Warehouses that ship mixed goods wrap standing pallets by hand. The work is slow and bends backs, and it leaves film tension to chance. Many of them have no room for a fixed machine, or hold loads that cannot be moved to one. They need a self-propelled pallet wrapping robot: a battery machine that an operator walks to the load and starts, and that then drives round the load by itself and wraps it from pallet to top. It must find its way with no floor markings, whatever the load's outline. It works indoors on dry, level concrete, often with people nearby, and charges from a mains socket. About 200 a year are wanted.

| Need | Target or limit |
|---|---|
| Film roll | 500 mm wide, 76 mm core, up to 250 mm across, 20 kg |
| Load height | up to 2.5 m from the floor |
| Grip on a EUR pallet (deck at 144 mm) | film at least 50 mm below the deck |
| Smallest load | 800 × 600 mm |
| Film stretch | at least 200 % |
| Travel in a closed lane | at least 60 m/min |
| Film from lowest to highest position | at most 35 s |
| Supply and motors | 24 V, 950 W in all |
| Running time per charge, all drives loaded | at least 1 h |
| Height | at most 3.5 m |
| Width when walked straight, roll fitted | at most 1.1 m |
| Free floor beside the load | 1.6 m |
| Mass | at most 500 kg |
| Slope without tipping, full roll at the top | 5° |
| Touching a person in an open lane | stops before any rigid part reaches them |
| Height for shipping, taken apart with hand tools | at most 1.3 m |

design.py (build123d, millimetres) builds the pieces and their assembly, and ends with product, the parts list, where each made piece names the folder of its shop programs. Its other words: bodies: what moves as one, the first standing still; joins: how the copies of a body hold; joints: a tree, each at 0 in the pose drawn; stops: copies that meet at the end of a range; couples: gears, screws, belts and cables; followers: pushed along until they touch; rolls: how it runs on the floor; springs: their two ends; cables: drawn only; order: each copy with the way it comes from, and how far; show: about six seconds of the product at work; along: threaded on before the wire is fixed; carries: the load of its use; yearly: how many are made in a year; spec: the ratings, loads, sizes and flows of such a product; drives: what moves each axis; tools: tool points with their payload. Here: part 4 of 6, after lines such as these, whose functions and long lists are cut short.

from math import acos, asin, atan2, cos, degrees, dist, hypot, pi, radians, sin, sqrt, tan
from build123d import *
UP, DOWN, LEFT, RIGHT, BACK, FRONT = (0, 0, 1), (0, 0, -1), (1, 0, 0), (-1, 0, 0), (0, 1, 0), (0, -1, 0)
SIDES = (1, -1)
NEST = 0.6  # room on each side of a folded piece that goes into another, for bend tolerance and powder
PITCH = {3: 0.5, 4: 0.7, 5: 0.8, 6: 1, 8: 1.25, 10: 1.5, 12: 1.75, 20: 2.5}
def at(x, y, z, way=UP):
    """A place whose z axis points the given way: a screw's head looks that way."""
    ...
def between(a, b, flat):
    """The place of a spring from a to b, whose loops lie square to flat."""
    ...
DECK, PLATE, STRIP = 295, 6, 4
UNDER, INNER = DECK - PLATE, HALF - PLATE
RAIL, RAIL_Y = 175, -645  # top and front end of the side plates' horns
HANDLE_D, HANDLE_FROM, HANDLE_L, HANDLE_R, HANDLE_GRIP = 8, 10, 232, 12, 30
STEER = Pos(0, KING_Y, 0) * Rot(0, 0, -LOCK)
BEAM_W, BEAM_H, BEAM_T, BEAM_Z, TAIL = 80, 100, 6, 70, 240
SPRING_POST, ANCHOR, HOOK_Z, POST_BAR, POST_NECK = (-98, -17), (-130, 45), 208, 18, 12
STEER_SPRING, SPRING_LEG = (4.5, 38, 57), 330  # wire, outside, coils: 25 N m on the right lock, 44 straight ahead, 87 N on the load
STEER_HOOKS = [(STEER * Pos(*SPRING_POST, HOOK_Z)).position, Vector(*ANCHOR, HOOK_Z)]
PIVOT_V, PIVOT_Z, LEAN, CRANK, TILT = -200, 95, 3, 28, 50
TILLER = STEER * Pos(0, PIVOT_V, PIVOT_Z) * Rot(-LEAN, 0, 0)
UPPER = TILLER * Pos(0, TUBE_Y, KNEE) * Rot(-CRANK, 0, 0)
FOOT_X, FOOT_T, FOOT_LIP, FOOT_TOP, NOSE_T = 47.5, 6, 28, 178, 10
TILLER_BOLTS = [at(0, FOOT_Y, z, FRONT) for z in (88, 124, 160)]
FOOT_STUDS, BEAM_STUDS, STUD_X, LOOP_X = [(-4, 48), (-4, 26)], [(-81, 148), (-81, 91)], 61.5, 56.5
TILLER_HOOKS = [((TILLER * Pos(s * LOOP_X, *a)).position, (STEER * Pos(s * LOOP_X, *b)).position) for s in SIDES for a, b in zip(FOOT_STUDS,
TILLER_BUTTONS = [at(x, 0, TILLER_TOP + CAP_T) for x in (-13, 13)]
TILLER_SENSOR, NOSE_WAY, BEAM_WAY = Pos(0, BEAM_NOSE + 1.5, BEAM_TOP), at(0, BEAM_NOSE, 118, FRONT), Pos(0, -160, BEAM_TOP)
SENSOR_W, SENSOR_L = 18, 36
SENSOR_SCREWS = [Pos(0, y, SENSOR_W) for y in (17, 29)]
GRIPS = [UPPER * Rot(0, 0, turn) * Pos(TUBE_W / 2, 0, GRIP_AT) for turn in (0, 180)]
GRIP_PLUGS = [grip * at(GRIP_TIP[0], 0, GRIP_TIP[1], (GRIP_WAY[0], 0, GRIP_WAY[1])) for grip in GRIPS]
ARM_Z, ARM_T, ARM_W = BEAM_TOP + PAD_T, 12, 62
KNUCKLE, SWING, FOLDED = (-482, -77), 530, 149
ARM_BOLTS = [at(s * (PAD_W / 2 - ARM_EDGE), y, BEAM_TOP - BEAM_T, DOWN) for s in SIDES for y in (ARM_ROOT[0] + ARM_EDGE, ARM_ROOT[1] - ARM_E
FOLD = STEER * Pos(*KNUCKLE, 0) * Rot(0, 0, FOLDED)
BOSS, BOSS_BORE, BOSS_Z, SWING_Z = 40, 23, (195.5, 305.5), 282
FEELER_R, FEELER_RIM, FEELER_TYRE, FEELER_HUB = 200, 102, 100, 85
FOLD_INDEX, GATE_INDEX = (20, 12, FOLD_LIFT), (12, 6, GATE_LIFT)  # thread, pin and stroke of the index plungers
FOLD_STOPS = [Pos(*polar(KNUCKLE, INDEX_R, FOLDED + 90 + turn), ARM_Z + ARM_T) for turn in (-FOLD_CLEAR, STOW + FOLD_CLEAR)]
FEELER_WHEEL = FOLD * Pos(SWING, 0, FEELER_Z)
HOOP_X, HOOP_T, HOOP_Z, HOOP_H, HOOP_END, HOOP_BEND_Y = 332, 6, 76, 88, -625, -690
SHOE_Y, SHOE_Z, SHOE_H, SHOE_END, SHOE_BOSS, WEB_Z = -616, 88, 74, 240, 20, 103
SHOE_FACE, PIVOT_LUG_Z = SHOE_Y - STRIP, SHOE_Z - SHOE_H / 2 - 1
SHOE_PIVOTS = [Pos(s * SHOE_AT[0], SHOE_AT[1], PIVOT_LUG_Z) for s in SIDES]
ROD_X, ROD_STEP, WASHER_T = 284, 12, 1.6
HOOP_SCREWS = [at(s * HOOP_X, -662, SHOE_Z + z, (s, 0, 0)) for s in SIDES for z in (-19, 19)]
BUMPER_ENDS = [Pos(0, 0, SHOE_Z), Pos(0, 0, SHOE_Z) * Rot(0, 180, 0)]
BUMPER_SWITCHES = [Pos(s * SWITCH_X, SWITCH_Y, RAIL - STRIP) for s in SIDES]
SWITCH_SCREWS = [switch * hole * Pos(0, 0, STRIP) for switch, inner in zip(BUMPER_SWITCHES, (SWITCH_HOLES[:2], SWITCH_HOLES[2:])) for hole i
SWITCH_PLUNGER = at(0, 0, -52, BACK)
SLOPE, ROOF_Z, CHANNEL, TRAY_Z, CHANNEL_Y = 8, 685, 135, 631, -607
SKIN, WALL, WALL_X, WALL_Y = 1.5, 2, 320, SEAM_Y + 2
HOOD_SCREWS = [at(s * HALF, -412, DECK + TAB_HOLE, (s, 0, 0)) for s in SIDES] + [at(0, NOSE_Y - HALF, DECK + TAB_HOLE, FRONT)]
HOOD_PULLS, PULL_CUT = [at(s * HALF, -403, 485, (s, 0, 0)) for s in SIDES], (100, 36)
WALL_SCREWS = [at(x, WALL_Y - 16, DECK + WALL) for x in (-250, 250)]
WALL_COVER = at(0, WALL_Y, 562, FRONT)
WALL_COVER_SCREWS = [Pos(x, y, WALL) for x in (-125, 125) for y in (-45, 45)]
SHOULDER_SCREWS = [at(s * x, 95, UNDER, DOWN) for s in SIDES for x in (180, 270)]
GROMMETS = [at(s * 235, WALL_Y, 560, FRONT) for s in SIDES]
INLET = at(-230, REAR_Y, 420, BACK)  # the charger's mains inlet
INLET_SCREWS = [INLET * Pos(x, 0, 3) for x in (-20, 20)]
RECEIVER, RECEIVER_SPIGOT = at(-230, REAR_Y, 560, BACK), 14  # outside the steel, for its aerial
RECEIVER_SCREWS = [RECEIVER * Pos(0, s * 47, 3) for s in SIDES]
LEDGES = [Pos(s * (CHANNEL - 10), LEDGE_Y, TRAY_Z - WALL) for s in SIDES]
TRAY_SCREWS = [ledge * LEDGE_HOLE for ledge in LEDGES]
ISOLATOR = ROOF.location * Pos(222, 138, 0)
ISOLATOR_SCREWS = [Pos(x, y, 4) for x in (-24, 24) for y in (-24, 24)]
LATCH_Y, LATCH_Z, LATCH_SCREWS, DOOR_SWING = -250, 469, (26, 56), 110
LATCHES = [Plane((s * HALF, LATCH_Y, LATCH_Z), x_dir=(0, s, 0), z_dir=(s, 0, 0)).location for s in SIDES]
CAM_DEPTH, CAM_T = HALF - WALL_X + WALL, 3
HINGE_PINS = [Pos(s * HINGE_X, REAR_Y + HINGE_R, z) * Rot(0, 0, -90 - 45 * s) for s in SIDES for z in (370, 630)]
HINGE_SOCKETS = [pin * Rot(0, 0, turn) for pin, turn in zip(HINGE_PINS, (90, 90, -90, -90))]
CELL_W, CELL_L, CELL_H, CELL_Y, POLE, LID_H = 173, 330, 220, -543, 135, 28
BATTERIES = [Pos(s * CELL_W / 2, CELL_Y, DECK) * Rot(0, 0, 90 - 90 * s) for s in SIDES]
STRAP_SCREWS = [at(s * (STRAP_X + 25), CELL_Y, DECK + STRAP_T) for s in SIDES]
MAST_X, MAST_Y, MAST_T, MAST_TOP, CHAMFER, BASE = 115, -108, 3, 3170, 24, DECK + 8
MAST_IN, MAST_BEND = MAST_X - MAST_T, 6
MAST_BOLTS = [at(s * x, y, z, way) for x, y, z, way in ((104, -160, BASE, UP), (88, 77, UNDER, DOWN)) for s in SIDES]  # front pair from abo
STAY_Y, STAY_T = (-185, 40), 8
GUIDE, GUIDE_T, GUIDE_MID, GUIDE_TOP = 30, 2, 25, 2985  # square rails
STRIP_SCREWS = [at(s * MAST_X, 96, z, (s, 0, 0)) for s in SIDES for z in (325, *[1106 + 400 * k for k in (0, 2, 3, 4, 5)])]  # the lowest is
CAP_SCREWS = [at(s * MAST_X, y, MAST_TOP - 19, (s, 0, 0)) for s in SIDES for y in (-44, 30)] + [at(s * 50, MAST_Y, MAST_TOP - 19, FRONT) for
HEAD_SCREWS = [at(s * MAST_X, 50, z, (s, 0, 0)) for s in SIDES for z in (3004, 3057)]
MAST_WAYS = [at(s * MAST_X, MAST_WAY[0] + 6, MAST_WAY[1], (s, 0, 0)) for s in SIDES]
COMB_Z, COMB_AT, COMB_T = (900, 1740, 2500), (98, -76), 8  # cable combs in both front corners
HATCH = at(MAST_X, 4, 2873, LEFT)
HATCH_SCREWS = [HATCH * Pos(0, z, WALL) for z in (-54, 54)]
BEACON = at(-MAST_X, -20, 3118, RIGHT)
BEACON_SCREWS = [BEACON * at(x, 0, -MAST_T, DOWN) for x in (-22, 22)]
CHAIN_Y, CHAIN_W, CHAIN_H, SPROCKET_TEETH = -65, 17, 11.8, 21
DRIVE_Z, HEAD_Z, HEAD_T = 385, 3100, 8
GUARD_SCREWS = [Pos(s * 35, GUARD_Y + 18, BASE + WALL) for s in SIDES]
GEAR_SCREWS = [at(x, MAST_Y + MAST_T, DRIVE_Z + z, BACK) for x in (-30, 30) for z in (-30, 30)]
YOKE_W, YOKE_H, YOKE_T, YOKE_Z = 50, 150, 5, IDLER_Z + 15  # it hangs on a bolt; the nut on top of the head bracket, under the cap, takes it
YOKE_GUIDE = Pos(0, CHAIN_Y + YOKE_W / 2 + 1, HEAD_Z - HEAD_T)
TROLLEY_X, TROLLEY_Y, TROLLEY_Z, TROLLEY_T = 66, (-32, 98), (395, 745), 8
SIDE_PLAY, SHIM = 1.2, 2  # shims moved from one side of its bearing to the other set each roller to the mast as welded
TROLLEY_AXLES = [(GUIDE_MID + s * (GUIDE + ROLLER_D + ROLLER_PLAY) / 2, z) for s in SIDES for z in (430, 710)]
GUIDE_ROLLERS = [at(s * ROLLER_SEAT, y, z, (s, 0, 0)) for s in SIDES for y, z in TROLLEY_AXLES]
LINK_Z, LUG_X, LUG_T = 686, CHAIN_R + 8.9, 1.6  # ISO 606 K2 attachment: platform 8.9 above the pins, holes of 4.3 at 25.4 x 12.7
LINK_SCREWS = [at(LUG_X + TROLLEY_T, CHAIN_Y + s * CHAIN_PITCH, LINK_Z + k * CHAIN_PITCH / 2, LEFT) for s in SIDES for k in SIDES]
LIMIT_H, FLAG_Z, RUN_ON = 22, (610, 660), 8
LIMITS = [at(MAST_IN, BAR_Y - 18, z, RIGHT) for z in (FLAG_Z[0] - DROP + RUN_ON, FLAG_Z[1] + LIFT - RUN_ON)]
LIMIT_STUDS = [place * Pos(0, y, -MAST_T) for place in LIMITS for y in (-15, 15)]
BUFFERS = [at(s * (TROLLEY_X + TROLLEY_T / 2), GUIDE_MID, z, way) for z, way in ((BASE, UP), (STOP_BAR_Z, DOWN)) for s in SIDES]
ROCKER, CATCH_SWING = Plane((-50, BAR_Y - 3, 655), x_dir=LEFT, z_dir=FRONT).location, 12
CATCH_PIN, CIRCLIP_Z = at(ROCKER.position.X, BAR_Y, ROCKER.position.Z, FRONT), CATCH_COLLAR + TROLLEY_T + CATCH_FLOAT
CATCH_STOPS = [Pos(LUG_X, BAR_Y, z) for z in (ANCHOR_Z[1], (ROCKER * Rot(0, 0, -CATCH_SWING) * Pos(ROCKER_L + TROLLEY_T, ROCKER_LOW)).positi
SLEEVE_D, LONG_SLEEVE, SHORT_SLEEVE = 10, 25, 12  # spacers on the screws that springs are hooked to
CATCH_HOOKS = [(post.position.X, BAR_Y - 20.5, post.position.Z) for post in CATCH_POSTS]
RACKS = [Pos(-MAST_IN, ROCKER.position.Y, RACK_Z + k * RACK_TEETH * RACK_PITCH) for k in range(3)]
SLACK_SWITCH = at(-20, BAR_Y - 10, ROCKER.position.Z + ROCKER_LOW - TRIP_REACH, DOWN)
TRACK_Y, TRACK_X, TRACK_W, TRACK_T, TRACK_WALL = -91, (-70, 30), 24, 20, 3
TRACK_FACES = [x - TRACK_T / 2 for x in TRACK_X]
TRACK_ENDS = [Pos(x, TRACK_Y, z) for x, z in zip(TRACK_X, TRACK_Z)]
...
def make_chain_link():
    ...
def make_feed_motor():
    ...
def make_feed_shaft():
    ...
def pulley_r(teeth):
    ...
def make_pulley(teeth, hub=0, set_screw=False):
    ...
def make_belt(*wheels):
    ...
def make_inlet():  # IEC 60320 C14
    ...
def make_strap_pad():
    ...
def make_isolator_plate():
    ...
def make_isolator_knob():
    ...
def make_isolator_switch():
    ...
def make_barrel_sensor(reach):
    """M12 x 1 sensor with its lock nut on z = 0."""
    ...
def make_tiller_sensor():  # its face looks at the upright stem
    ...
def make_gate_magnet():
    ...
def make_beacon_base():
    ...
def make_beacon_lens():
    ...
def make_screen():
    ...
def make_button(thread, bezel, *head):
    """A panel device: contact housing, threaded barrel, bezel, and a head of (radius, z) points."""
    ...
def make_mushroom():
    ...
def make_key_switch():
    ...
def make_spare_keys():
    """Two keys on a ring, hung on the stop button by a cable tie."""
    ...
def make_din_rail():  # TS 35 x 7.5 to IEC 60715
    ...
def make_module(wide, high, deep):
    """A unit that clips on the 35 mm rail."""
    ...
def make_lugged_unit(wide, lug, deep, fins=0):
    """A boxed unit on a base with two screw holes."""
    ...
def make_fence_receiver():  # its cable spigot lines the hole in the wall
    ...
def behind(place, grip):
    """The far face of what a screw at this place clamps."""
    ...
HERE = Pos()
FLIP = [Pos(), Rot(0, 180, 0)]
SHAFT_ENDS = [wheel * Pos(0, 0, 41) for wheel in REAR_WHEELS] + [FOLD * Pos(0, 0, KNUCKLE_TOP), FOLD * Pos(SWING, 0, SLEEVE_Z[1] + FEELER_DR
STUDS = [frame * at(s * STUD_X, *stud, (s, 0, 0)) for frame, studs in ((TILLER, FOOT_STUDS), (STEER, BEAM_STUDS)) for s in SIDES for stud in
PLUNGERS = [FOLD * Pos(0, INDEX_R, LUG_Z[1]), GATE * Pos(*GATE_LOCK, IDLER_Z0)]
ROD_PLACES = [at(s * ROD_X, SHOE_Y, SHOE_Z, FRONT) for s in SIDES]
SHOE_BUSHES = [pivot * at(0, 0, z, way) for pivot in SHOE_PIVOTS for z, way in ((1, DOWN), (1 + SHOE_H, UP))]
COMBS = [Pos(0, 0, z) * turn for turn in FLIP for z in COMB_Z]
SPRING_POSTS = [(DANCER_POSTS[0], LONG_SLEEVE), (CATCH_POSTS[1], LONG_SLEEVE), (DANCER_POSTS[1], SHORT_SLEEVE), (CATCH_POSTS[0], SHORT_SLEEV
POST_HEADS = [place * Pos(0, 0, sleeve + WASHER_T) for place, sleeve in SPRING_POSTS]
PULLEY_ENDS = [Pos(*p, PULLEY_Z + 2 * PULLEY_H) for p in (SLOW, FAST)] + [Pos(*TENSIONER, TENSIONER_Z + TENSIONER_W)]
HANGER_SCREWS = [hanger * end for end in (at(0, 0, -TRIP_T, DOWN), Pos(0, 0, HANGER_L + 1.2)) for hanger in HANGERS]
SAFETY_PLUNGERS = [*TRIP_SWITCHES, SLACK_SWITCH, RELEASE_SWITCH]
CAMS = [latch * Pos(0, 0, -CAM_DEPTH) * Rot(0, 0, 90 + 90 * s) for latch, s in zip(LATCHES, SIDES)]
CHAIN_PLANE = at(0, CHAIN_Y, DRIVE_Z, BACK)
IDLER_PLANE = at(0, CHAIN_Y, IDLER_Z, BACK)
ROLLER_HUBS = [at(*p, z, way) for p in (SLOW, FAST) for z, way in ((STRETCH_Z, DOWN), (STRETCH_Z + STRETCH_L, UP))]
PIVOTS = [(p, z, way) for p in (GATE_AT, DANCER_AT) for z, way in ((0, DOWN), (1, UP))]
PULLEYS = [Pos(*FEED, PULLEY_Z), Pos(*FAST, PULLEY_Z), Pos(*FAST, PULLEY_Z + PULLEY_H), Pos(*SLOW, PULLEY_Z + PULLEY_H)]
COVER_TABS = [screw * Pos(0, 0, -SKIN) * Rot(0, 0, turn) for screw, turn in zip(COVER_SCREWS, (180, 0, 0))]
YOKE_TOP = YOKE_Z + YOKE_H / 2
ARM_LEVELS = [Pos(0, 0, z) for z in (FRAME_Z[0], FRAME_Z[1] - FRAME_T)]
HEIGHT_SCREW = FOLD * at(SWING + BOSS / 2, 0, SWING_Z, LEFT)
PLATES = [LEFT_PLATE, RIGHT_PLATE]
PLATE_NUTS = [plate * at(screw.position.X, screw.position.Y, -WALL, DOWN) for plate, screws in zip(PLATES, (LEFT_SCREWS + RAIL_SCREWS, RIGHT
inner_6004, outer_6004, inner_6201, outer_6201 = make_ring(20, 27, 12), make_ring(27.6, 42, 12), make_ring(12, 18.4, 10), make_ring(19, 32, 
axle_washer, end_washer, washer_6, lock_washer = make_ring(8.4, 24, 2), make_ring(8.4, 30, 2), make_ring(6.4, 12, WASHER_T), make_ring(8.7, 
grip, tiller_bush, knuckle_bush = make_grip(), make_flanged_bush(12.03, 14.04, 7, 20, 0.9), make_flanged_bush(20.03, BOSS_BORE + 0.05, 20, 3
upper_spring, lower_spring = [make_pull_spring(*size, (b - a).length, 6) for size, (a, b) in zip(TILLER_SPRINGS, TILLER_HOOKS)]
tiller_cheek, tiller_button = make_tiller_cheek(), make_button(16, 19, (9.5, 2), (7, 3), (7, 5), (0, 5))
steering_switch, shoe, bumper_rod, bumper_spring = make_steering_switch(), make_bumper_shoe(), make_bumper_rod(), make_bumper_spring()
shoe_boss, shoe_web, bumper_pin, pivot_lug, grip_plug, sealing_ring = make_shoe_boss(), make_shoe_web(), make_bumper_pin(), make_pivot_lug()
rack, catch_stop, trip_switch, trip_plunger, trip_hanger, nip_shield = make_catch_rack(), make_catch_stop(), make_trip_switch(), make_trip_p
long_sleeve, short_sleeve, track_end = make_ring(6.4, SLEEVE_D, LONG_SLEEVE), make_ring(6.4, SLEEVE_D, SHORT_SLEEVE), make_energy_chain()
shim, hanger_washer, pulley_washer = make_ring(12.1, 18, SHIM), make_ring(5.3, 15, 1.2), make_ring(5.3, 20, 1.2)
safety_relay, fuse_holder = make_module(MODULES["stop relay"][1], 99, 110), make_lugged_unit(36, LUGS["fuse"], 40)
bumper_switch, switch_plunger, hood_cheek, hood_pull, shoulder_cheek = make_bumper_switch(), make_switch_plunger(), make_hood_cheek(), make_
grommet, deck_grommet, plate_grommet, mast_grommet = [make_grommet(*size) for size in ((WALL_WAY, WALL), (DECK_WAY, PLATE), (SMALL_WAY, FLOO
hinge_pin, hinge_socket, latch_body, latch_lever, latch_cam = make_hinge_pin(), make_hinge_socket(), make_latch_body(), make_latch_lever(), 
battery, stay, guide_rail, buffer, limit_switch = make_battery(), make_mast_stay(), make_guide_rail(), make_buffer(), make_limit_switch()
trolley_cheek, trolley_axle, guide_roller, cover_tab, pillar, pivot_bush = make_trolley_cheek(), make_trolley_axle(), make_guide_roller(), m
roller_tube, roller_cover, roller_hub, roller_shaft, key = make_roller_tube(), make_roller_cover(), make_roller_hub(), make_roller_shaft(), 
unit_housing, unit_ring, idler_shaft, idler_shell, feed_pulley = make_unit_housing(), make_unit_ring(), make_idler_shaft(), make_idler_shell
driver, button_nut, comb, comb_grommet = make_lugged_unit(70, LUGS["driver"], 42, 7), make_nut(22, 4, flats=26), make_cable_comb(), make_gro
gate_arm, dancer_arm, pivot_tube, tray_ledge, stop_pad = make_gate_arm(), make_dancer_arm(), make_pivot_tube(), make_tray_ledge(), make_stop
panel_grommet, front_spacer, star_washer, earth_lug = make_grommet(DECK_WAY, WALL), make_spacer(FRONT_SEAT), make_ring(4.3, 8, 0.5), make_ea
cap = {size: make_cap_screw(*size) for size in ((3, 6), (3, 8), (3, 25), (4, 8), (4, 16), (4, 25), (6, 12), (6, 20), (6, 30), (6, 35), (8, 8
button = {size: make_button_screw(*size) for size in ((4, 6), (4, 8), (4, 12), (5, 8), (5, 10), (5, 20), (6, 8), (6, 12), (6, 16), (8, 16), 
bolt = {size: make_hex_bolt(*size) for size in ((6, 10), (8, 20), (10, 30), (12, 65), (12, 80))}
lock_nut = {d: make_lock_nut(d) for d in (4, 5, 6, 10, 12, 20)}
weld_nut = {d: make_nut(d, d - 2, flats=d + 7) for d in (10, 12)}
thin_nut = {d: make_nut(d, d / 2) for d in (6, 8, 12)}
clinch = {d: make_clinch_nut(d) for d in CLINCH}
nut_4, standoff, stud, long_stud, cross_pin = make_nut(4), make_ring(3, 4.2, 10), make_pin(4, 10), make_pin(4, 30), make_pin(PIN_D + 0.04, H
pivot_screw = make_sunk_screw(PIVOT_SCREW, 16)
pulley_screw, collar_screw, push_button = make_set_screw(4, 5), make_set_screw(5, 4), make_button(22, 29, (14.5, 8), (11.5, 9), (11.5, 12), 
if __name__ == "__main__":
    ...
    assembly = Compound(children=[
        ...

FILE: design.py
        between(*STEER_HOOKS, UP) * make_pull_spring(*STEER_SPRING, (STEER_HOOKS[1] - STEER_HOOKS[0]).length, POST_NECK, SPRING_LEG),  # Steering spring-1
        Pos(STEER_HOOKS[0]) * make_beam_post(),  # Beam post-1
        at(*STEER_HOOKS[1], DOWN) * make_anchor_post(),  # Anchor post-1

        TILLER * make_tiller_foot(),  # Tiller foot-1
        *[TILLER * Pos(s * (FOOT_X - FOOT_T / 2), 0) * tiller_cheek for s in SIDES],  # Tiller cheek
        TILLER * make_tiller_stem(),  # Tiller stem-1
        UPPER * make_tiller_neck(),  # Tiller neck-1
        UPPER * make_tiller_cap(),  # Tiller cap-1
        *[place * grip for place in GRIPS],  # Grip
        *[place * grip_plug for place in GRIP_PLUGS],  # Grip plug
        *[UPPER * place * tiller_button for place in TILLER_BUTTONS],  # Drive button
        *[TILLER * place * button[8, 20] for place in TILLER_BOLTS],  # Tiller bolt
        TILLER * make_nut_bar(),  # Nut bar-1
        *[STEER * at(s * BEAM_W / 2, PIVOT_V, PIVOT_Z, (s, 0, 0)) * tiller_bush for s in SIDES],  # Tiller bush
        TILLER * at(0, 0, 0, LEFT) * make_tiller_pin(),  # Tiller pin-1
        TILLER * at(-FOOT_X, 0, 0, RIGHT) * lock_nut[10],  # Tiller pin nut-1
        *[place * cap[6, 20] for place in STUDS[:4]],  # Foot stud
        *[place * cap[6, 30] for place in STUDS[4:]],  # Beam stud
        *[place * Pos(0, 0, (FOOT_X if k < 4 else BEAM_W / 2) - STUD_X) * thin_nut[6] for k, place in enumerate(STUDS)],  # Stud nut
        *[between(*hooks, STEER.x_axis.direction) * upper_spring for hooks in TILLER_HOOKS[::2]],  # Upper tiller spring
        *[between(*hooks, STEER.x_axis.direction) * lower_spring for hooks in TILLER_HOOKS[1::2]],  # Lower tiller spring
        STEER * TILLER_SENSOR * make_tiller_sensor(),  # Tiller sensor-1
        *[STEER * TILLER_SENSOR * place * cap[3, 25] for place in SENSOR_SCREWS],  # Sensor screw

        STEER * make_feeler_arm(),  # Feeler arm-1
        *[STEER * place * cap[10, 30] for place in ARM_BOLTS],  # Arm bolt
        *[STEER * place * cap[8, 12] for place in FOLD_STOPS],  # Fold stop
        FOLD * Pos(0, 0, ARM_Z + ARM_T) * make_knuckle_pin(),  # Knuckle pin-1
        FOLD * make_knuckle_boss(),  # Knuckle boss-1
        *[FOLD * at(0, 0, z, way) * knuckle_bush for z, way in zip(BOSS_Z, (DOWN, UP))],  # Knuckle bush
        FOLD * Pos(BOSS / 2, 0, SWING_Z) * make_swing_tube(),  # Swing tube-1
        FOLD * Pos(SWING, 0) * make_spindle_boss(),  # Spindle boss-1
        FOLD * make_lock_lug(),  # Lock lug-1
        PLUNGERS[0] * make_plunger_body(*FOLD_INDEX),  # Index body-1
        PLUNGERS[0] * make_plunger_pin(*FOLD_INDEX[1:]),  # Index pin-1
        FEELER_WHEEL * make_feeler_spindle(),  # Feeler spindle-1
        HEIGHT_SCREW * Pos(0, 0, (BOSS_BORE - BOSS) / 2 + 19.95) * bolt[8, 20],  # Height screw-1
        HEIGHT_SCREW * thin_nut[8],  # Height nut-1
        FEELER_WHEEL * Pos(0, 0, 12) * make_spacer(FEELER_HUB),  # Feeler spacer-1
        FEELER_WHEEL * make_feeler_rim(),  # Feeler wheel-1
        FEELER_WHEEL * Pos(0, 0, (FEELER_HUB - FEELER_TYRE) / 2) * make_tyre(FEELER_R, FEELER_RIM, FEELER_TYRE, 40),  # Feeler tyre-1

        Pos(0, 0, HOOP_Z) * make_bumper_hoop(),  # Bumper hoop-1
        *[place * shoe for place in BUMPER_ENDS],  # Bumper shoe
        *[place * Pos(0, 0, SHOE_Z - PIVOT_LUG_Z) * shoe_boss for place in SHOE_PIVOTS],  # Shoe boss
        *[Pos(0, 0, WEB_Z) * turn * shoe_web for turn in FLIP],  # Shoe web
        *[place * tiller_bush for place in SHOE_BUSHES],  # Shoe bush
        *[place * bumper_pin for place in SHOE_PIVOTS],  # Bumper pin
        *[place * Pos(0, 0, RAIL - PIVOT_LUG_Z) * pivot_screw for place in SHOE_PIVOTS],  # Pivot screw
        *[behind(place, PLATE) * button[6, 16] for place in SHOE_PIVOTS],  # Lug screw
        *[place * button[5, 20] for place in HOOP_SCREWS],  # Hoop screw
        *[behind(place, HOOP_T + STRIP) * lock_nut[5] for place in HOOP_SCREWS],  # Hoop nut
        *[place * bumper_rod for place in ROD_PLACES],  # Bumper rod
        *[place * Pos(0, 0, STRIP) * bumper_spring for place in ROD_PLACES],  # Bumper spring
        *[behind(place, 0) * washer_6 for place in ROD_PLACES],  # Rod washer
        *[behind(place, WASHER_T + STRIP) * lock_nut[6] for place in ROD_PLACES],  # Rod nut
        *[place * bumper_switch for place in BUMPER_SWITCHES],  # Bumper switch
        *[place * SWITCH_PLUNGER * switch_plunger for place in BUMPER_SWITCHES],  # Switch plunger
        *[place * button[4, 12] for place in SWITCH_SCREWS],  # Switch screw

        HERE * make_mast(),  # Mast-1
        HERE * make_mast_foot(),  # Mast foot-1
        *[Pos(s * (MAST_X + STAY_T / 2), 0) * stay for s in SIDES],  # Mast stay
        *[Pos(s * (MAST_IN - GUIDE / 2), GUIDE_MID, BASE) * guide_rail for s in SIDES],  # Guide rail
        *[place * comb for place in COMBS],  # Cable comb
        *[Pos(s * COMB_AT[0], COMB_AT[1], z + COMB_T / 2) * comb_grommet for s in SIDES for z in COMB_Z],  # Comb grommet
        *[place * rack for place in RACKS],  # Catch rack
        HERE * make_track_trough(),  # Track trough-1
        *[behind(place, TRACK_WALL + WALL) * clinch[4] for place in TRACK_SCREWS[:2]],  # Trough nut
        *[place * track_end for place in TRACK_ENDS],  # Energy chain
        *[place * button[4, 8] for place in TRACK_SCREWS],  # Track screw
        *[place * mast_grommet for place in (*MAST_WAYS, BOX * BOX_WAY)],  # Mast grommet
        *[place * cap[12, 25] for place in MAST_BOLTS],  # Mast bolt
        *[behind(place, BASE - UNDER) * weld_nut[12] for place in MAST_BOLTS],  # Mast nut
        HERE * make_mast_strip_left(),  # Mast strip left-1
        HERE * make_mast_strip_right(),  # Mast strip right-1
        *[behind(place, MAST_T + WALL) * clinch[5] for place in STRIP_SCREWS],  # Strip nut
        *[place * button[5, 8] for place in STRIP_SCREWS],  # Strip screw
        HERE * make_mast_cap(),  # Mast cap-1
        *[behind(place, MAST_T + NEST + WALL) * clinch[5] for place in CAP_SCREWS],  # Cap nut
        *[place * button[5, 8] for place in CAP_SCREWS],  # Cap screw
        HATCH * make_hatch(),  # Hatch-1
        *[behind(place, WALL + MAST_T) * clinch[4] for place in HATCH_SCREWS],  # Hatch nut
        *[place * button[4, 8] for place in HATCH_SCREWS],  # Hatch screw
        BEACON * make_beacon_base(),  # Beacon base-1
        BEACON * make_beacon_lens(),  # Beacon lens-1
        *[place * button[4, 12] for place in BEACON_SCREWS],  # Beacon screw

        Pos(0, MAST_Y, DRIVE_Z) * make_lift_gearmotor(),  # Lift gearmotor-1
        CHAIN_PLANE * make_lift_shaft(),  # Lift shaft-1
        *[place * cap[8, 16] for place in GEAR_SCREWS],  # Gearmotor screw
        CHAIN_PLANE * make_lift_sprocket(),  # Lift sprocket-1
        CHAIN_PLANE * at(0, -22.5, -21, FRONT) * make_set_screw(8, 10),  # Sprocket screw-1
        HERE * make_chain_guard(),  # Chain guard-1
        *[place * button[6, 8] for place in GUARD_SCREWS],  # Guard screw
        HERE * make_head_bracket(),  # Head bracket-1
        HERE * make_stop_bar(),  # Stop bar-1
        *[place * button[6, 12] for place in HEAD_SCREWS],  # Head screw
        YOKE_GUIDE * make_yoke_guide(),  # Yoke guide-1
        Pos(0, CHAIN_Y, YOKE_Z) * make_idler_yoke(),  # Idler yoke-1
        IDLER_PLANE * make_idler_core(),  # Idler bearing-1
        IDLER_PLANE * make_idler_sprocket(),  # Idler sprocket-1
        behind(IDLER_PLANE, YOKE_W / 2) * bolt[12, 65],  # Idler bolt-1
        at(0, CHAIN_Y, YOKE_TOP - YOKE_T, DOWN) * bolt[12, 80],  # Tension bolt-1
        Pos(0, CHAIN_Y, YOKE_TOP) * thin_nut[12],  # Jam nut-1
        Pos(0, CHAIN_Y, HEAD_Z) * make_ring(13, 24, 2.5),  # Tension washer-1
        *[place * lock_nut[12] for place in (IDLER_PLANE * Pos(0, 0, YOKE_W / 2), Pos(0, CHAIN_Y, HEAD_Z + 2.5))],  # Yoke nut
        CHAIN_PLANE * Rot(0, 0, -90) * make_lift_chain(),  # Lift chain-1
        HERE * make_chain_link(),  # Chain link-1
        *[place * cap[4, 16] for place in LINK_SCREWS],  # Link screw
        *[behind(place, TROLLEY_T + LUG_T) * lock_nut[4] for place in LINK_SCREWS],  # Link nut
        *[place * buffer for place in BUFFERS],  # Buffer
        *[place * limit_switch for place in LIMITS],  # Limit switch
        *[place * long_stud for place in LIMIT_STUDS],  # Limit stud
        *[place * Pos(0, 0, MAST_T + LIMIT_H) * lock_nut[4] for place in LIMIT_STUDS],  # Limit nut

        *[Pos(s * (TROLLEY_X + TROLLEY_T / 2), 0) * trolley_cheek for s in SIDES],  # Trolley cheek
        Pos(0, TROLLEY_Y[1]) * make_trolley_web(),  # Trolley web-1
        Pos(0, TROLLEY_Y[0]) * make_trolley_bar(),  # Trolley bar-1
        *[place * catch_stop for place in CATCH_STOPS],  # Catch stop
        Pos(SLACK_SWITCH.position) * make_switch_shelf(),  # Switch shelf-1
        Pos(TRACK_FACES[1], 0) * make_track_bracket(),  # Track bracket-1
        ROCKER * make_catch_rocker(),  # Catch rocker-1
        Pos(LUG_X, 0) * make_chain_anchor(),  # Chain anchor-1
        CATCH_PIN * make_catch_pin(),  # Catch pin-1
        CATCH_PIN * Pos(0, 0, CIRCLIP_Z + 0.05) * make_circlip(),  # Catch circlip-1
        POST_HEADS[3] * cap[6, 20],  # Catch post-1
        POST_HEADS[1] * cap[6, 35],  # Catch anchor-1
        between(*CATCH_HOOKS, FRONT) * make_pull_spring(*DANCER_SPRING, dist(*CATCH_HOOKS), SLEEVE_D),  # Catch spring-1
        *[place * long_sleeve for place, _ in SPRING_POSTS[:2]],  # Long sleeve
        *[place * short_sleeve for place, _ in SPRING_POSTS[2:]],  # Short sleeve
        *[behind(place, 0) * washer_6 for place in POST_HEADS],  # Post washer
        *[place * trip_switch for place in SAFETY_PLUNGERS],  # Trip switch
        *[place * trip_plunger for place in SAFETY_PLUNGERS],  # Trip plunger
        *[at(0, y, z, LEFT) * trolley_axle for y, z in TROLLEY_AXLES],  # Trolley axle
        *[place * guide_roller for place in GUIDE_ROLLERS],  # Guide roller
        *[place * inner_6201 for place in GUIDE_ROLLERS],  # Roller bearing inner
        *[place * outer_6201 for place in GUIDE_ROLLERS],  # Roller bearing outer
        *[place * Pos(0, 0, z) * shim for z in (-SHIM, 10) for place in GUIDE_ROLLERS],  # Roller shim
        *[place * Pos(0, 0, 10 + SHIM) * button[8, 16] for place in GUIDE_ROLLERS],  # Roller screw
        HERE * make_trolley_neck(),  # Trolley neck-1
        *[place * Pos(0, 0, 2.5) * cap[8, 45] for place in CARRIAGE_BOLTS],  # Carriage bolt

        HERE * make_carriage_back(),  # Carriage back-1
        HERE * make_carriage_floor(),  # Carriage floor-1
        HERE * make_carriage_top(),  # Carriage top-1
        HERE * make_slow_shield(),  # Slow shield-1
        Pos(-BACK_X - WALL / 2, 0) * nip_shield,  # Nip shield-1
        Pos(RAMP_X, COVER_Y[1], FLOOR_Z - FLOOR_T) * make_gate_ramp(),  # Gate ramp-1
        *[place * cover_tab for place in COVER_TABS],  # Cover tab
        HERE * make_carriage_cover(),  # Carriage cover-1
        *[place * button[5, 8] for place in COVER_SCREWS],  # Cover screw
        *[Pos(*p, STRETCH_Z) * roller_tube for p in (SLOW, FAST)],  # Roller tube
        *[Pos(*p, STRETCH_Z) * roller_cover for p in (SLOW, FAST)],  # Roller cover
        *[place * roller_hub for place in ROLLER_HUBS],  # Roller hub
        *[Pos(*p) * roller_shaft for p in (SLOW, FAST)],  # Roller shaft
        *[at(x, y - HUB_BOSS / 2, z, BACK) * cross_pin for x, y in (SLOW, FAST) for z in CROSS_PINS],  # Cross pin
        *[Pos(x + KEY_SEAT, y, PULLEY_Z + PULLEY_H) * key for x, y in (SLOW, FAST)],  # Key
        *[place * unit_housing for place in FLANGE_UNITS],  # Flange bearing
        *[place * unit_ring for place in FLANGE_UNITS],  # Flange bearing ring
        *[place * at(13.99, 0, 19, LEFT) * collar_screw for place in FLANGE_UNITS],  # Collar screw
        *[place * button[8, 20] for place in UNIT_SCREWS],  # Bearing screw
        Pos(*FEED, ROOF_PLATE_Z) * make_feed_motor(),  # Feed motor-1
        Pos(*FEED, PULLEY_Z) * make_feed_shaft(),  # Feed shaft-1
        *[place * cap[6, 20] for place in FEED_SCREWS],  # Feed screw
        *[place * feed_pulley for place in PULLEYS[:2]],  # Feed pulley
        PULLEYS[2] * make_pulley(TEETH_FAST),  # Fast pulley-1
        PULLEYS[3] * make_pulley(TEETH_SLOW, PULLEY_H),  # Slow pulley-1
        *[place * at(-12.49, 0, PULLEY_H / 2, RIGHT) * pulley_screw for place in PULLEYS[:2]],  # Pulley screw
        *[place * pulley_washer for place in PULLEY_ENDS],  # Pulley washer
        *[place * Pos(0, 0, 1.2) * button[5, 10] for place in PULLEY_ENDS],  # Shaft screw
        Pos(*TENSIONER, TOP_Z) * make_tensioner_post(),  # Tensioner post-1
        at(*TENSIONER, ROOF_PLATE_Z, DOWN) * button[8, 20],  # Tensioner screw-1
        Pos(*TENSIONER, TENSIONER_Z) * make_ring(12, 20.4, TENSIONER_W),  # Tensioner inner-1
        Pos(*TENSIONER, TENSIONER_Z) * make_ring(21, TENSIONER_D, TENSIONER_W),  # Tensioner outer-1

        Pos(0, 0, PULLEY_Z + PULLEY_H / 2) * make_belt((FEED, pulley_r(TEETH_FEED)), (FAST, pulley_r(TEETH_FEED))),  # Feed belt-1
        Pos(0, 0, PULLEY_Z + 1.5 * PULLEY_H) * make_belt((FAST, pulley_r(TEETH_FAST)), (SLOW, pulley_r(TEETH_SLOW)), (TENSIONER, -TENSIONER_D / 2 - BELT_T)),  # Stretch belt-1
        *[GATE * level * gate_arm for level in ARM_LEVELS],  # Gate arm
        *[DANCER * level * dancer_arm for level in ARM_LEVELS],  # Dancer arm
        *[frame * Pos(0, 0, IDLER_Z0) * pivot_tube for frame in (GATE, DANCER)],  # Pivot tube
        GATE * Pos(0, 0, IDLER_Z0) * make_gate_guard(),  # Gate guard-1
        *[Pos(*p) * pillar for p in (GATE_AT, DANCER_AT)],  # Pillar
        *[at(*p, FRAME_Z[k], way) * pivot_bush for p, k, way in PIVOTS],  # Pivot bush
        *[at(*p, (FLOOR_Z - FLOOR_T, TOP_Z)[k], way) * button[6, 16] for p, k, way in PIVOTS],  # Pillar screw
        *[place * idler_shaft for place in IDLERS],  # Film idler shaft
        *[place * idler_shell for place in IDLERS],  # Film idler
        *[place * end * button[6, 12] for place in IDLERS for end in (at(0, 0, -FRAME_T, DOWN), Pos(0, 0, IDLER_L + FRAME_T))],  # Idler screw
        *[place * cap[8, 8] for place in GATE_STOPS],  # Gate stop
        POST_HEADS[0] * cap[6, 35],  # Dancer post-1
        at(*DANCER_HOOKS[0][:2], FRAME_Z[1] - FRAME_T, DOWN) * thin_nut[6],  # Stop nut-1
        POST_HEADS[2] * cap[6, 20],  # Dancer anchor-1
        between(*DANCER_HOOKS, UP) * make_pull_spring(*DANCER_SPRING, dist(*DANCER_HOOKS), SLEEVE_D),  # Dancer spring-1
        DANCER_SENSOR * make_barrel_sensor(FLOOR_T + 3),  # Dancer sensor-1
        PLUNGERS[1] * make_plunger_body(*GATE_INDEX),  # Plunger body-1
        PLUNGERS[1] * make_plunger_pin(*GATE_INDEX[1:]),  # Plunger pin-1
        GATE_SENSOR * make_barrel_sensor(FLOOR_T + 3),  # Gate sensor-1
        GATE * at(*GATE_LOCK, FRAME_Z[1] - FRAME_T, DOWN) * make_gate_magnet(),  # Gate magnet-1
        Pos(*POST, FLOOR_Z) * make_post_socket(),  # Post socket-1
        Pos(*POST, POST_FOOT) * make_roll_post(),  # Roll post-1
        at(*POST, FLOOR_Z - FLOOR_T, DOWN) * thin_nut[12],  # Roll post nut-1
        Pos(*POST, HUB_Z[0]) * make_roll_hub(),  # Roll hub-1
        Pos(*POST, CAP_Z) * make_roll_cap(),  # Roll cap-1
        SHAFT_ENDS[4] * Pos(0, 0, 2) * button[8, 16],  # Roll cap screw-1
        PHOTOCELL * make_lugged_unit(20, 32, 48),  # Photocell-1
        JUNCTION * Rot(0, 0, 90) * make_lugged_unit(80, 47, 40),  # Junction box-1
        *[place * cap[4, 8] for place in PHOTOCELL_SCREWS + JUNCTION_SCREWS],  # Carriage screw
        HERE * make_trip_plate(),  # Trip plate-1
        *[place * trip_hanger for place in HANGERS],  # Trip hanger
        *[place * Pos(0, 0, HANGER_L) * hanger_washer for place in HANGERS],  # Hanger washer
        *[place * button[5, 10] for place in HANGER_SCREWS],  # Hanger screw

        HERE * make_front_wall(),  # Front wall-1
        WALL_COVER * make_wall_cover(),  # Wall cover-1
        *[WALL_COVER * behind(place, 2 * WALL) * clinch[5] for place in WALL_COVER_SCREWS],  # Wall cover nut
        *[WALL_COVER * place * button[5, 8] for place in WALL_COVER_SCREWS],  # Wall cover screw
        HERE * make_shoulder_left(),  # Shoulder left-1
        HERE * make_shoulder_right(),  # Shoulder right-1
        *[Pos(s * (CHANNEL + WALL / 2), 0) * shoulder_cheek for s in SIDES],  # Shoulder cheek
        *[place * tray_ledge for place in LEDGES],  # Tray ledge
        Pos(0, 0, TRAY_Z) * make_tray(),  # Tray-1
        *[place * button[5, 8] for place in TRAY_SCREWS],  # Tray screw
        *[place * button[6, 8] for place in WALL_SCREWS],  # Wall screw
        *[behind(place, PLATE + WALL) * clinch[6] for place in SHOULDER_SCREWS],  # Shoulder nut
        *[place * cap[6, 12] for place in SHOULDER_SCREWS],  # Shoulder screw
        *[place * grommet for place in GROMMETS],  # Grommet
        INLET * make_inlet(),  # Mains inlet-1
        *[behind(place, 3 + WALL) * clinch[3] for place in INLET_SCREWS],  # Inlet nut
        *[place * cap[3, 8] for place in INLET_SCREWS],  # Inlet screw
        RECEIVER * make_fence_receiver(),  # Fence receiver-1
        *[behind(place, 3 + WALL) * clinch[4] for place in RECEIVER_SCREWS],  # Receiver nut
        *[place * cap[4, 8] for place in RECEIVER_SCREWS],  # Receiver screw
        HERE * make_door_left(),  # Door left-1
        HERE * make_door_right(),  # Door right-1
        *[place * hinge_pin for place in HINGE_PINS],  # Hinge pin
        *[place * hinge_socket for place in HINGE_SOCKETS],  # Hinge socket
        *[place * latch_body for place in LATCHES],  # Latch
        *[place * latch_lever for place in LATCHES],  # Latch lever
        *[behind(place * Pos(0, y), SKIN) * button[4, 6] for place in LATCHES for y in LATCH_SCREWS],  # Latch screw
        *[place * latch_cam for place in CAMS],  # Latch cam
        *[behind(place, CAM_T) * button[5, 10] for place in CAMS],  # Cam screw
        ISOLATOR * make_isolator_plate(),  # Isolator plate-1
        ISOLATOR * make_isolator_knob(),  # Isolator knob-1
        ISOLATOR * make_isolator_switch(),  # Isolator-1
        *[ISOLATOR * place * cap[4, 16] for place in ISOLATOR_SCREWS],  # Isolator screw

        *[place * battery for place in BATTERIES],  # Battery
        Pos(0, CELL_Y, DECK + CELL_H) * make_strap_pad(),  # Strap pad-1
        HERE * make_battery_strap(),  # Battery strap-1
        *[place * bolt[6, 10] for place in STRAP_SCREWS],  # Strap bolt
        HERE * make_hood_skirt(),  # Hood skirt-1
        HERE * make_hood_top(),  # Hood top-1
        *[Pos(s * (CHANNEL - SKIN / 2), 0) * hood_cheek for s in SIDES],  # Hood cheek
        *[place * Rot(0, 0, 90 - 90 * s) * hood_pull for place, s in zip(HOOD_PULLS, SIDES)],  # Hood pull
        *[place * button[6, 8] for place in HOOD_SCREWS],  # Hood screw

        BOX * make_box_back(),  # Box back-1
        *[BOX * behind(place, WALL + MAST_T) * clinch[5] for place in BACK_SCREWS],  # Back nut
        *[BOX * behind(place, SKIN + BOX_NEST + WALL) * clinch[4] for place in BOX_SCREWS],  # Box nut
        *[BOX * place * button[5, 8] for place in BACK_SCREWS],  # Back screw
        BOX * make_control_box(),  # Control box-1
        *[BOX * place * button[4, 6] for place in BOX_SCREWS],  # Box screw
        PANEL * make_control_panel(),  # Control panel-1
        *[PANEL * behind(place, 0) * stud for place in PANEL_STUDS],  # Panel stud
        *[PANEL * behind(place, 2 * SKIN) * nut_4 for place in PANEL_STUDS],  # Panel nut
        PANEL * make_screen(),  # Touch screen-1
        *[PANEL * place * cap[3, 6] for place in SCREEN_SCREWS],  # Screen screw
        PANEL * START * push_button,  # Start button-1
        PANEL * STOP * make_button(22, 30, (15, 13), (0, 13)),  # Stop button-1
        PANEL * STOP * make_mushroom(),  # Stop mushroom-1
        PANEL * KEY * make_key_switch(),  # Key switch-1
        PANEL * STOP * Pos(0, 0, 10) * make_spare_keys(),  # Spare keys-1
        BOX * RESET * push_button,  # Reset button-1
        *[behind(place, SKIN) * button_nut for place in (PANEL * START, PANEL * STOP, BOX * RESET)],  # Button nut
        PANEL * behind(KEY, SKIN) * make_nut(16, 3, flats=19),  # Key switch nut-1

        LEFT_PLATE * make_control_plate(),  # Control plate-1
        RIGHT_PLATE * make_drive_plate(),  # Drive plate-1
        *[place * clinch[4] for place in PLATE_NUTS],  # Plate nut
        *[plate * way * panel_grommet for plate, ways in zip(PLATES, PLATE_WAYS) for way in ways],  # Panel grommet
        *[place * Pos(0, 0, -WALL) * stud for place in EARTH_STUDS],  # Earth stud
        *[place * star_washer for place in EARTH_STUDS],  # Earth lock washer
        *[place * Pos(0, 0, 0.5) * earth_lug for place in EARTH_STUDS],  # Earth lug
        *[place * Pos(0, 0, 1.3) * nut_4 for place in EARTH_STUDS],  # Earth nut
        *[plate * place * button[6, 8] for plate in PLATES for place in PLATE_SCREWS],  # Plate screw
        LEFT_PLATE * DIN_RAIL * make_din_rail(),  # DIN rail-1
        *[LEFT_PLATE * place * button[4, 6] for place in RAIL_SCREWS],  # Rail screw
        LEFT_PLATE * DIN_RAIL * Pos(MODULES["plc"][0], 0) * make_module(MODULES["plc"][1], 90, 80),  # PLC-1
        *[LEFT_PLATE * DIN_RAIL * Pos(MODULES[name][0], 0) * safety_relay for name in ("stop relay", "carriage relay")],  # Safety relay
        LEFT_PLATE * DIN_RAIL * Pos(MODULES["converter"][0], 0) * make_module(MODULES["converter"][1], 90, 100),  # Converter-1
        LEFT_PLATE * DIN_RAIL * Pos(MODULES["terminals"][0], 0) * make_module(MODULES["terminals"][1], 56, 48),  # Terminals-1
        LEFT_PLATE * DIN_RAIL * Pos(MODULES["speed monitor"][0], 0) * make_module(MODULES["speed monitor"][1], 99, 110),  # Speed monitor-1
        LEFT_PLATE * DIN_RAIL * Pos(MODULES["gyro"][0], 0) * make_module(MODULES["gyro"][1], 75, 50),  # Gyro-1
        LEFT_PLATE * CONTACTOR * make_lugged_unit(60, LUGS["contactor"], 65),  # Contactor-1
        LEFT_PLATE * FUSE * fuse_holder,  # Main fuse-1
        LEFT_PLATE * BRANCH_FUSES * fuse_holder,  # Branch fuses-1
        LEFT_PLATE * BOARD * make_relay_board(),  # Relay board-1
        *[LEFT_PLATE * BOARD * Pos(*hole, -10) * standoff for hole in BOARD_HOLES],  # Standoff
        *[LEFT_PLATE * BOARD * Pos(*hole, 1.6) * cap[3, 6] for hole in BOARD_HOLES],  # Board screw
        RIGHT_PLATE * TRACTION * make_lugged_unit(150, LUGS["traction"], 55, 14),  # Traction controller-1
        *[RIGHT_PLATE * place * driver for place in (LIFT_DRIVER, FEED_DRIVER)],  # Motor controller
        RIGHT_PLATE * CHARGER * make_lugged_unit(230, LUGS["charger"], 70, 20),  # Charger-1
        *[plate * place * cap[4, 8] for plate, screws in zip(PLATES, (LEFT_SCREWS, RIGHT_SCREWS)) for place in screws],  # Unit screw
    ])


# The product

GREY, RED, ZINC = "#545557 paint", "#e0162b paint", "zinc steel"
S235, S355, DC01, FREE = "mild steel S235", "structural steel S355", "steel DC01", "free-cutting steel 11SMnPb30"
U, V = tuple(STEER.x_axis.direction), tuple(STEER.y_axis.direction)


def copies(name, count, first=1):
    return [f"{name}-{k}" for k in range(first, first + count)]


def made(material, finish, *names, **more):
    return {name: {"folder": name.lower().replace(" ", "_"), "material": material, "finish": finish, **more} for name in names}


def standard(size, *names, **more):
    return {name: {"bought": size, **more} for name in names}


def unit(name, material, finish, grams, *threads):
    return {"bought": name, "material": material, "finish": finish, "grams": grams, **({"threads": list(threads)} if threads else {})}


def pull_spring(wire, outside, coils, initial, leg=0):
    """A tension spring with two full loops; its length is measured inside them."""
    free, rate = (coils + 1) * wire + 2 * (outside - 2 * wire) + leg, 81500 * wire ** 4 / (8 * (outside - wire) ** 3 * coils)
    grams = round(7.85e-3 * pi / 4 * wire ** 2 * (pi * (outside - wire) * (coils + 2) + leg))
    return unit(f"tension spring {wire} x {outside}, {coils} coils, free length {free:.0f}, {rate:.1f} N/mm, initial tension {initial} N", "spring steel", "blackened steel", grams)


def thread(d, place, start, end, male=False, pitch=None):
    """A thread along the place's z axis."""
    return {"male": male, "d": d, "pitch": pitch or PITCH[d], "from": spot(place, 0, 0, start), "to": spot(place, 0, 0, end)}


def spot(place, x=0, y=0, z=0):
    return [round(v, 3) for v in (place * Pos(x, y, z)).position]


def way_of(place, sign=1):
    return [round(sign * v, 6) for v in place.z_axis.direction]


def against(way):
    return [-v for v in way]


def put(names, way=UP, travel=60):
    return {"put": [names] if isinstance(names, str) else names, "from": list(way), "travel": travel}


def each(name, places, travel=40, frame=HERE, sign=1, first=1):
    """Puts every copy in along its own axis; those that come the same way share a step."""
    steps = {}
    for copy, place in zip(copies(name, len(places), first), places):
        steps.setdefault(tuple(way_of(frame * place, sign)), []).append(copy)
    return [put(names, way, travel) for way, names in steps.items()]


def group(name, *steps):
    return {"group": name, "steps": [{"put": [steps[0]] if isinstance(steps[0], str) else steps[0]}, *steps[1:]]}


def hinge(name, on, place, **more):
    return {"name": name, "type": "hinge", "on": on, "moves": name, "at": spot(place), "axis": way_of(place), **more}


def slide(name, on, place, travel, **more):
    return {"name": name, "type": "slide", "on": on, "moves": name, "at": spot(place), "axis": way_of(place), "range": travel, **more}


def joined(how, hub, *others):
    return [[other, hub, how] for other in others]


def paired(how, a, b):
    return [[x, y, how] for x, y in zip(a, b)]


def lead(d, colour, *route):
    """A cable through corner points, rounded at each; a body's name stands before the points that it carries."""
    body, corners = "frame", []
    for item in route:
        if isinstance(item, str):
            body = item
        else:
            corners.append((body, Vector(*item)))
    through = []
    for k, ((body_a, a), (body_b, b)) in enumerate(zip(corners, corners[1:])):
        way, back = (b - a).normalized(), min(4 * d, 0.48 * (b - a).length)
        ends = ((body_a, a + way * back * (k > 0)), (body_b, b - way * back * (k < len(corners) - 2)))
        through += [[owner, [round(v, 1) for v in point], [round(v, 3) for v in way]] for owner, point in ends]
    return {"d": d, "finish": f"{colour} rubber", "through": through}


TRANSAXLE = "transaxle: motor 24 V 400 W 3000 rpm, 33:1 gearbox with differential, 5 N m spring brake with latching hand release, and two-channel Hall sensor"
LIFT_MOTOR = "worm gearbox NMRV050 80:1, self-locking, with 24 V 350 W 1500 rpm motor and Hall encoder"
FEED_MOTOR = "gear motor 24 V 200 W 3000 rpm with 10:1 gearbox"
WHEEL_250, WHEEL_200, WHEEL_400 = "drive wheel 250 x 52, rubber on aluminium, 20 mm keyed bore", "wheel 200 x 46, rubber on aluminium", "pneumatic wheel 4.00-8, 400 x 100"
INDEX, PLUNGER = [f"index plunger M{size} x 1.5, sprung {d} mm pin, {stroke} mm stroke" for size, d, stroke in (FOLD_INDEX, GATE_INDEX)]
TAPER, IDLER = "taper roller bearing 32006 X", "idler sprocket 08B-1, 21 teeth, on a sealed ball bearing"
KFL, CONVEYOR, BULLET = "flange ball bearing unit KFL004, sealed", "conveyor roller 30 x 512 with ball bearings, tapped M6", "weld-on hinge 12 x 60"
LATCH, HANDLE, LAMP = "cabinet latch 28 x 88, quarter turn with detent", "padlockable isolator handle 64 x 64 with detent", "LED beacon 24 V 3 W with 85 dB sounder"
E_STOP = "emergency stop button 22 mm with latching mushroom, two contacts 24 V 6 A"
SWITCH, TRIP = [f"{kind} with sprung plunger, two positive-opening contacts 24 V 3 A" for kind in ("safety limit switch", "safety switch M12 x 1, 12 mm stroke,")]
TENSIONER_BEARING = "double-row ball bearing 3201-2RS, 12 x 32 x 15.9"
WHEELS = ["left wheel", "right wheel", "left front wheel", "right front wheel"]
ROLLERS = [f"guide roller {k}" for k in range(1, 9)]
SIDE_NAMES = ["left", "right"]
TRIPS = ["left trip switch", "right trip switch", "slack chain switch", "release switch"]

PIECES = {
    **made(S235, GREY, "Deck", "Lower deck", "Rim", "Fork web", "Side plate", "Bulkhead", "Rear plate", "Fork channel", "Axle hanger", "Rail top left", "Rail top right",
           "Stop lug", "Bumper guide", "Hood tab", "Battery stop", "Battery strap", "Beam pad", "Tiller foot", "Tiller stem", "Tiller neck", "Tiller cap",
           "Grip", "Knuckle boss", "Spindle boss", "Bumper shoe", "Mast", "Mast foot", "Mast stay", "Guide rail", "Cable comb", "Mast strip left",
           "Mast strip right", "Stop bar", "Tray ledge", "Gate arm", "Dancer arm", "Pivot tube", "Idler yoke", "Trolley cheek", "Trolley web", "Trolley bar",
           "Pivot lug", "Shoe boss", "Shoe web", "Catch stop", "Switch shelf", "Track bracket", "Release tab", "Steering vane", "Yoke guide"),
    **made(S235, GREY, "Beam", threads=[*[thread(6, at(0, *stud, (s, 0, 0)), BEAM_W / 2, BEAM_W / 2 - BEAM_T) for s in SIDES for stud in BEAM_STUDS],
                                        *[thread(3, TILLER_SENSOR * screw, -SENSOR_W, -SENSOR_W - BEAM_T) for screw in SENSOR_SCREWS]]),
    **made(S235, GREY, "Tiller cheek", threads=[thread(6, at(0, *stud, LEFT), -FOOT_T / 2, FOOT_T / 2) for stud in FOOT_STUDS]),
    **made(S355, GREY, "Kingpin", "Front axle", "Knuckle pin", "Trolley axle", "Feeler arm", "Swing tube", "Lock lug", "Beam nose", "Beam tongue", "Head bracket", "Beam post", "Anchor post", "Catch rack", "Catch rocker", "Catch pin", "Chain anchor"),
    **made(DC01, GREY, "Front wall", "Shoulder left", "Shoulder right", "Shoulder cheek", "Tray", "Door left", "Door right", "Mast cap", "Hatch", "Box back", "Control box", "Control panel",
           "Chain guard", "Gate guard", "Wall cover", "Track trough"),
    **made(DC01, RED, "Hood skirt", "Hood top", "Hood cheek", "Carriage cover", "Nip shield", "Slow shield"),
    **made(S235, RED, "Carriage back", "Carriage top", "Cover tab", "Gate ramp"),
    **made(S355, RED, "Carriage floor"),
    **made("aluminium 6061-T6", RED, "Trolley neck"),
    **made(S355, ZINC, "Kingpin housing", "Post socket"),
    **made("steel C45", ZINC, "Feeler spindle", "Roller shaft"),
    **made("steel C45", "blackened steel", "Tiller pin", "Bumper pin"),
    **made("aluminium 5052-H32", RED, "Trip plate"),
    **made("steel C45", "chrome", "Roll post"),
    **made(FREE, ZINC, "Bumper rod", "Pillar", "Trip hanger", "Tensioner post"),
    **made(S235, ZINC, "Nut bar", "Latch cam", "Roller tube", "Roller hub", "Release handle"),
    **made("galvanised steel DX51D", ZINC, "Control plate", "Drive plate"),
    **made("PP", "#f2a900 plastic", "Bumper hoop"),
    **made("PA6", "white plastic", "Guide roller"),
    **made("acetal (POM)", "black plastic", "Pivot bush", "Roll hub", "Roll cap"),
    **made("rubber NBR", "black rubber", "Roller cover"),
    **made("spring steel", "blackened steel", "Bumper spring"),
    **made("FR4", "green plastic", "Relay board"),

    **standard("ISO4762 M3x6", "Screen screw", "Board screw"),
    **standard("ISO4762 M3x8", "Inlet screw"),
    **standard("ISO4762 M3x25", "Sensor screw"),
    **standard("ISO4762 M4x8", "Carriage screw", "Unit screw", "Receiver screw"),
    **standard("ISO4762 M4x16", "Isolator screw", "Link screw"),
    **standard("ISO4762 M4x25", "Steering switch screw"),
    **standard("ISO4762 M6x12", "Shoulder screw"),
    **standard("ISO4762 M6x20", "Foot stud", "Feed screw", "Dancer anchor", "Catch post"),
    **standard("ISO4762 M6x30", "Beam stud"),
    **standard("ISO4762 M6x35", "Dancer post", "Catch anchor"),
    **standard("ISO4762 M8x8", "Gate stop"),
    **standard("ISO4762 M8x12", "Fold stop"),
    **standard("ISO4762 M8x16", "End screw", "Axle screw", "Gearmotor screw", finish="blackened steel"),
    **standard("ISO4762 M8x45", "Carriage bolt"),
    **standard("ISO4762 M10x30", "Arm bolt"),
    **standard("ISO4762 M12x25", "Mast bolt"),
    **standard("ISO7380 M4x6", "Latch screw", "Box screw", "Rail screw"),
    **standard("ISO7380 M4x8", "Hatch screw", "Track screw", finish="blackened steel"),
    **standard("ISO7380 M4x12", "Switch screw", "Beacon screw"),
    **standard("ISO7380 M5x8", "Cap screw", "Strip screw", "Cover screw", "Back screw", "Tray screw", "Wall cover screw", finish="blackened steel"),
    **standard("ISO7380 M5x10", "Cam screw", "Shaft screw", "Hanger screw", finish="blackened steel"),
    **standard("ISO7380 M5x20", "Hoop screw", finish="blackened steel"),
    **standard("ISO7380 M6x8", "Wall screw", "Hood screw", "Plate screw", "Guard screw", finish="blackened steel"),
    **standard("ISO7380 M6x12", "Idler screw", "Head screw", finish="blackened steel"),
    **standard("ISO7380 M6x16", "Pillar screw", "Lug screw"),
    **standard("ISO7380 M8x16", "Roller screw", "Roll cap screw"),
    **standard("ISO10642 M5x16", "Pivot screw"),
    **standard("ISO7380 M8x20", "Tiller bolt", "Bearing screw", "Tensioner screw", finish="blackened steel"),
    **standard("ISO4017 M6x10", "Strap bolt"),
    **standard("ISO4017 M8x20", "Housing bolt", "Height screw"),
    **standard("ISO4017 M10x30", "Axle bolt"),
    **standard("ISO4017 M12x65", "Idler bolt"),
    **standard("ISO4017 M12x80", "Tension bolt"),
    **standard("ISO4026 M4x5", "Pulley screw"),
    **standard("ISO4026 M5x4", "Collar screw"),
    **standard("ISO4026 M8x10", "Sprocket screw"),
    **standard("ISO4032 M4", "Panel nut", "Earth nut"),
    **standard("ISO4035 M6", "Stud nut", "Stop nut"),
    **standard("ISO4035 M8", "Height nut"),
    **standard("ISO4035 M12", "Jam nut", "Roll post nut"),
    **standard("ISO10511 M4", "Limit nut", "Link nut"),
    **standard("ISO7040 M5", "Hoop nut"),
    **standard("ISO7040 M6", "Rod nut"),
    **standard("ISO7040 M10", "Tiller pin nut"),
    **standard("ISO7040 M12", "Yoke nut"),
    **standard("ISO7040 M20", "Kingpin nut"),
    **standard("ISO7089 M6", "Rod washer", "Post washer"),
    **standard("ISO7089 M12", "Tension washer"),
    **standard("ISO7089 M20", "Kingpin washer"),
    **standard("CLINCH M3", "Inlet nut"),
    **standard("CLINCH M4", "Hatch nut", "Box nut", "Plate nut", "Trough nut", "Receiver nut"),
    **standard("CLINCH M5", "Cap nut", "Strip nut", "Back nut", "Wall cover nut"),
    **standard("CLINCH M6", "Shoulder nut"),
    **standard("STUD M4x10", "Panel stud", "Earth stud"),
    **standard("STUD M4x30", "Limit stud"),
    **standard("STANDOFF M3x10", "Standoff"),
    **standard("BEARING 6004", "Wheel bearing inner", "Wheel bearing outer"),
    **standard("BEARING 6201", "Roller bearing inner", "Roller bearing outer"),

    "Axle nut": unit("weld nut DIN 929 M10", S235, GREY, 10, thread(10, HERE, 0, 8)),
    "Mast nut": unit("weld nut DIN 929 M12", S235, GREY, 15, thread(12, HERE, 0, 10)),
    "Axle washer": unit("washer DIN 9021 8.4 x 24 x 2", S235, ZINC, 6),
    "End washer": unit("mudguard washer 8.4 x 30 x 2", S235, ZINC, 10),
    "Hanger washer": unit("washer DIN 9021 5.3 x 15 x 1.2", S235, ZINC, 1.5),
    "Pulley washer": unit("mudguard washer 5.3 x 20 x 1.2", S235, ZINC, 3),
    "Roller shim": unit("pack of shims DIN 988 12 x 18, 2 mm in all", "spring steel", "steel", 2),
    "Long sleeve": unit("spacer sleeve 6.4 x 10 x 25", FREE, ZINC, 9),
    "Short sleeve": unit("spacer sleeve 6.4 x 10 x 12", FREE, ZINC, 4),
    "Lock washer": unit("wedge-locking washer pair DIN 25201 M8", "spring steel", "blackened steel", 2),
    "Earth lock washer": unit("toothed lock washer DIN 6797 A 4.3", "spring steel", ZINC, 0.2),
    "Earth lug": unit("ring terminal M4 for 1.5 mm2", "copper", "tin", 1),
    "Catch circlip": unit("circlip DIN 471 25 x 1.2", "spring steel", "blackened steel", 2),
    "Cross pin": unit("spring pin ISO 8752 4 x 30", "spring steel", "blackened steel", 2),
    "Key": unit("parallel key DIN 6885 A 5 x 5 x 25", "steel C45", "steel", 5),
    "Wheel key": unit("parallel key DIN 6885 A 6 x 6 x 32", "steel C45", "steel", 9),
    "Taper cup": unit(TAPER, "bearing steel 100Cr6", "steel", 60),
    "Taper cone": unit(TAPER, "bearing steel 100Cr6", "steel", 110),
    "Sealing ring": unit("Nilos ring 32006 XAV", DC01, ZINC, 4),
    "Tiller bush": unit("flanged plain bush 12 x 14 x 8", "phosphor bronze", "bronze", 4),
    "Shoe bush": unit("flanged plain bush 12 x 14 x 8", "phosphor bronze", "bronze", 4),
    "Knuckle bush": unit("flanged plain bush 20 x 23 x 21.5", "phosphor bronze", "bronze", 22),
    "Transaxle": unit(TRANSAXLE, "aluminium A380", "aluminium", 13000),
    "Half shaft": unit(TRANSAXLE, "alloy steel 42CrMo4", "steel", 480, thread(8, HERE, 40.7, 20)),
    "Brake lever": unit(TRANSAXLE, S235, ZINC, 130, thread(8, at(0, 0, 0, BACK), HANDLE_FROM + 15, HANDLE_FROM)),
    "Rear wheel": unit(WHEEL_250, "aluminium A380", "aluminium", 1250),
    "Rear tyre": unit(WHEEL_250, "rubber NR", "black rubber", 1400),
    "Front wheel": unit(WHEEL_200, "aluminium A380", "aluminium", 950),
    "Front tyre": unit(WHEEL_200, "rubber NR", "black rubber", 780),
    "Feeler wheel": unit(WHEEL_400, DC01, ZINC, 1300),
    "Feeler tyre": unit(WHEEL_400, "rubber NR", "black rubber", 1700),
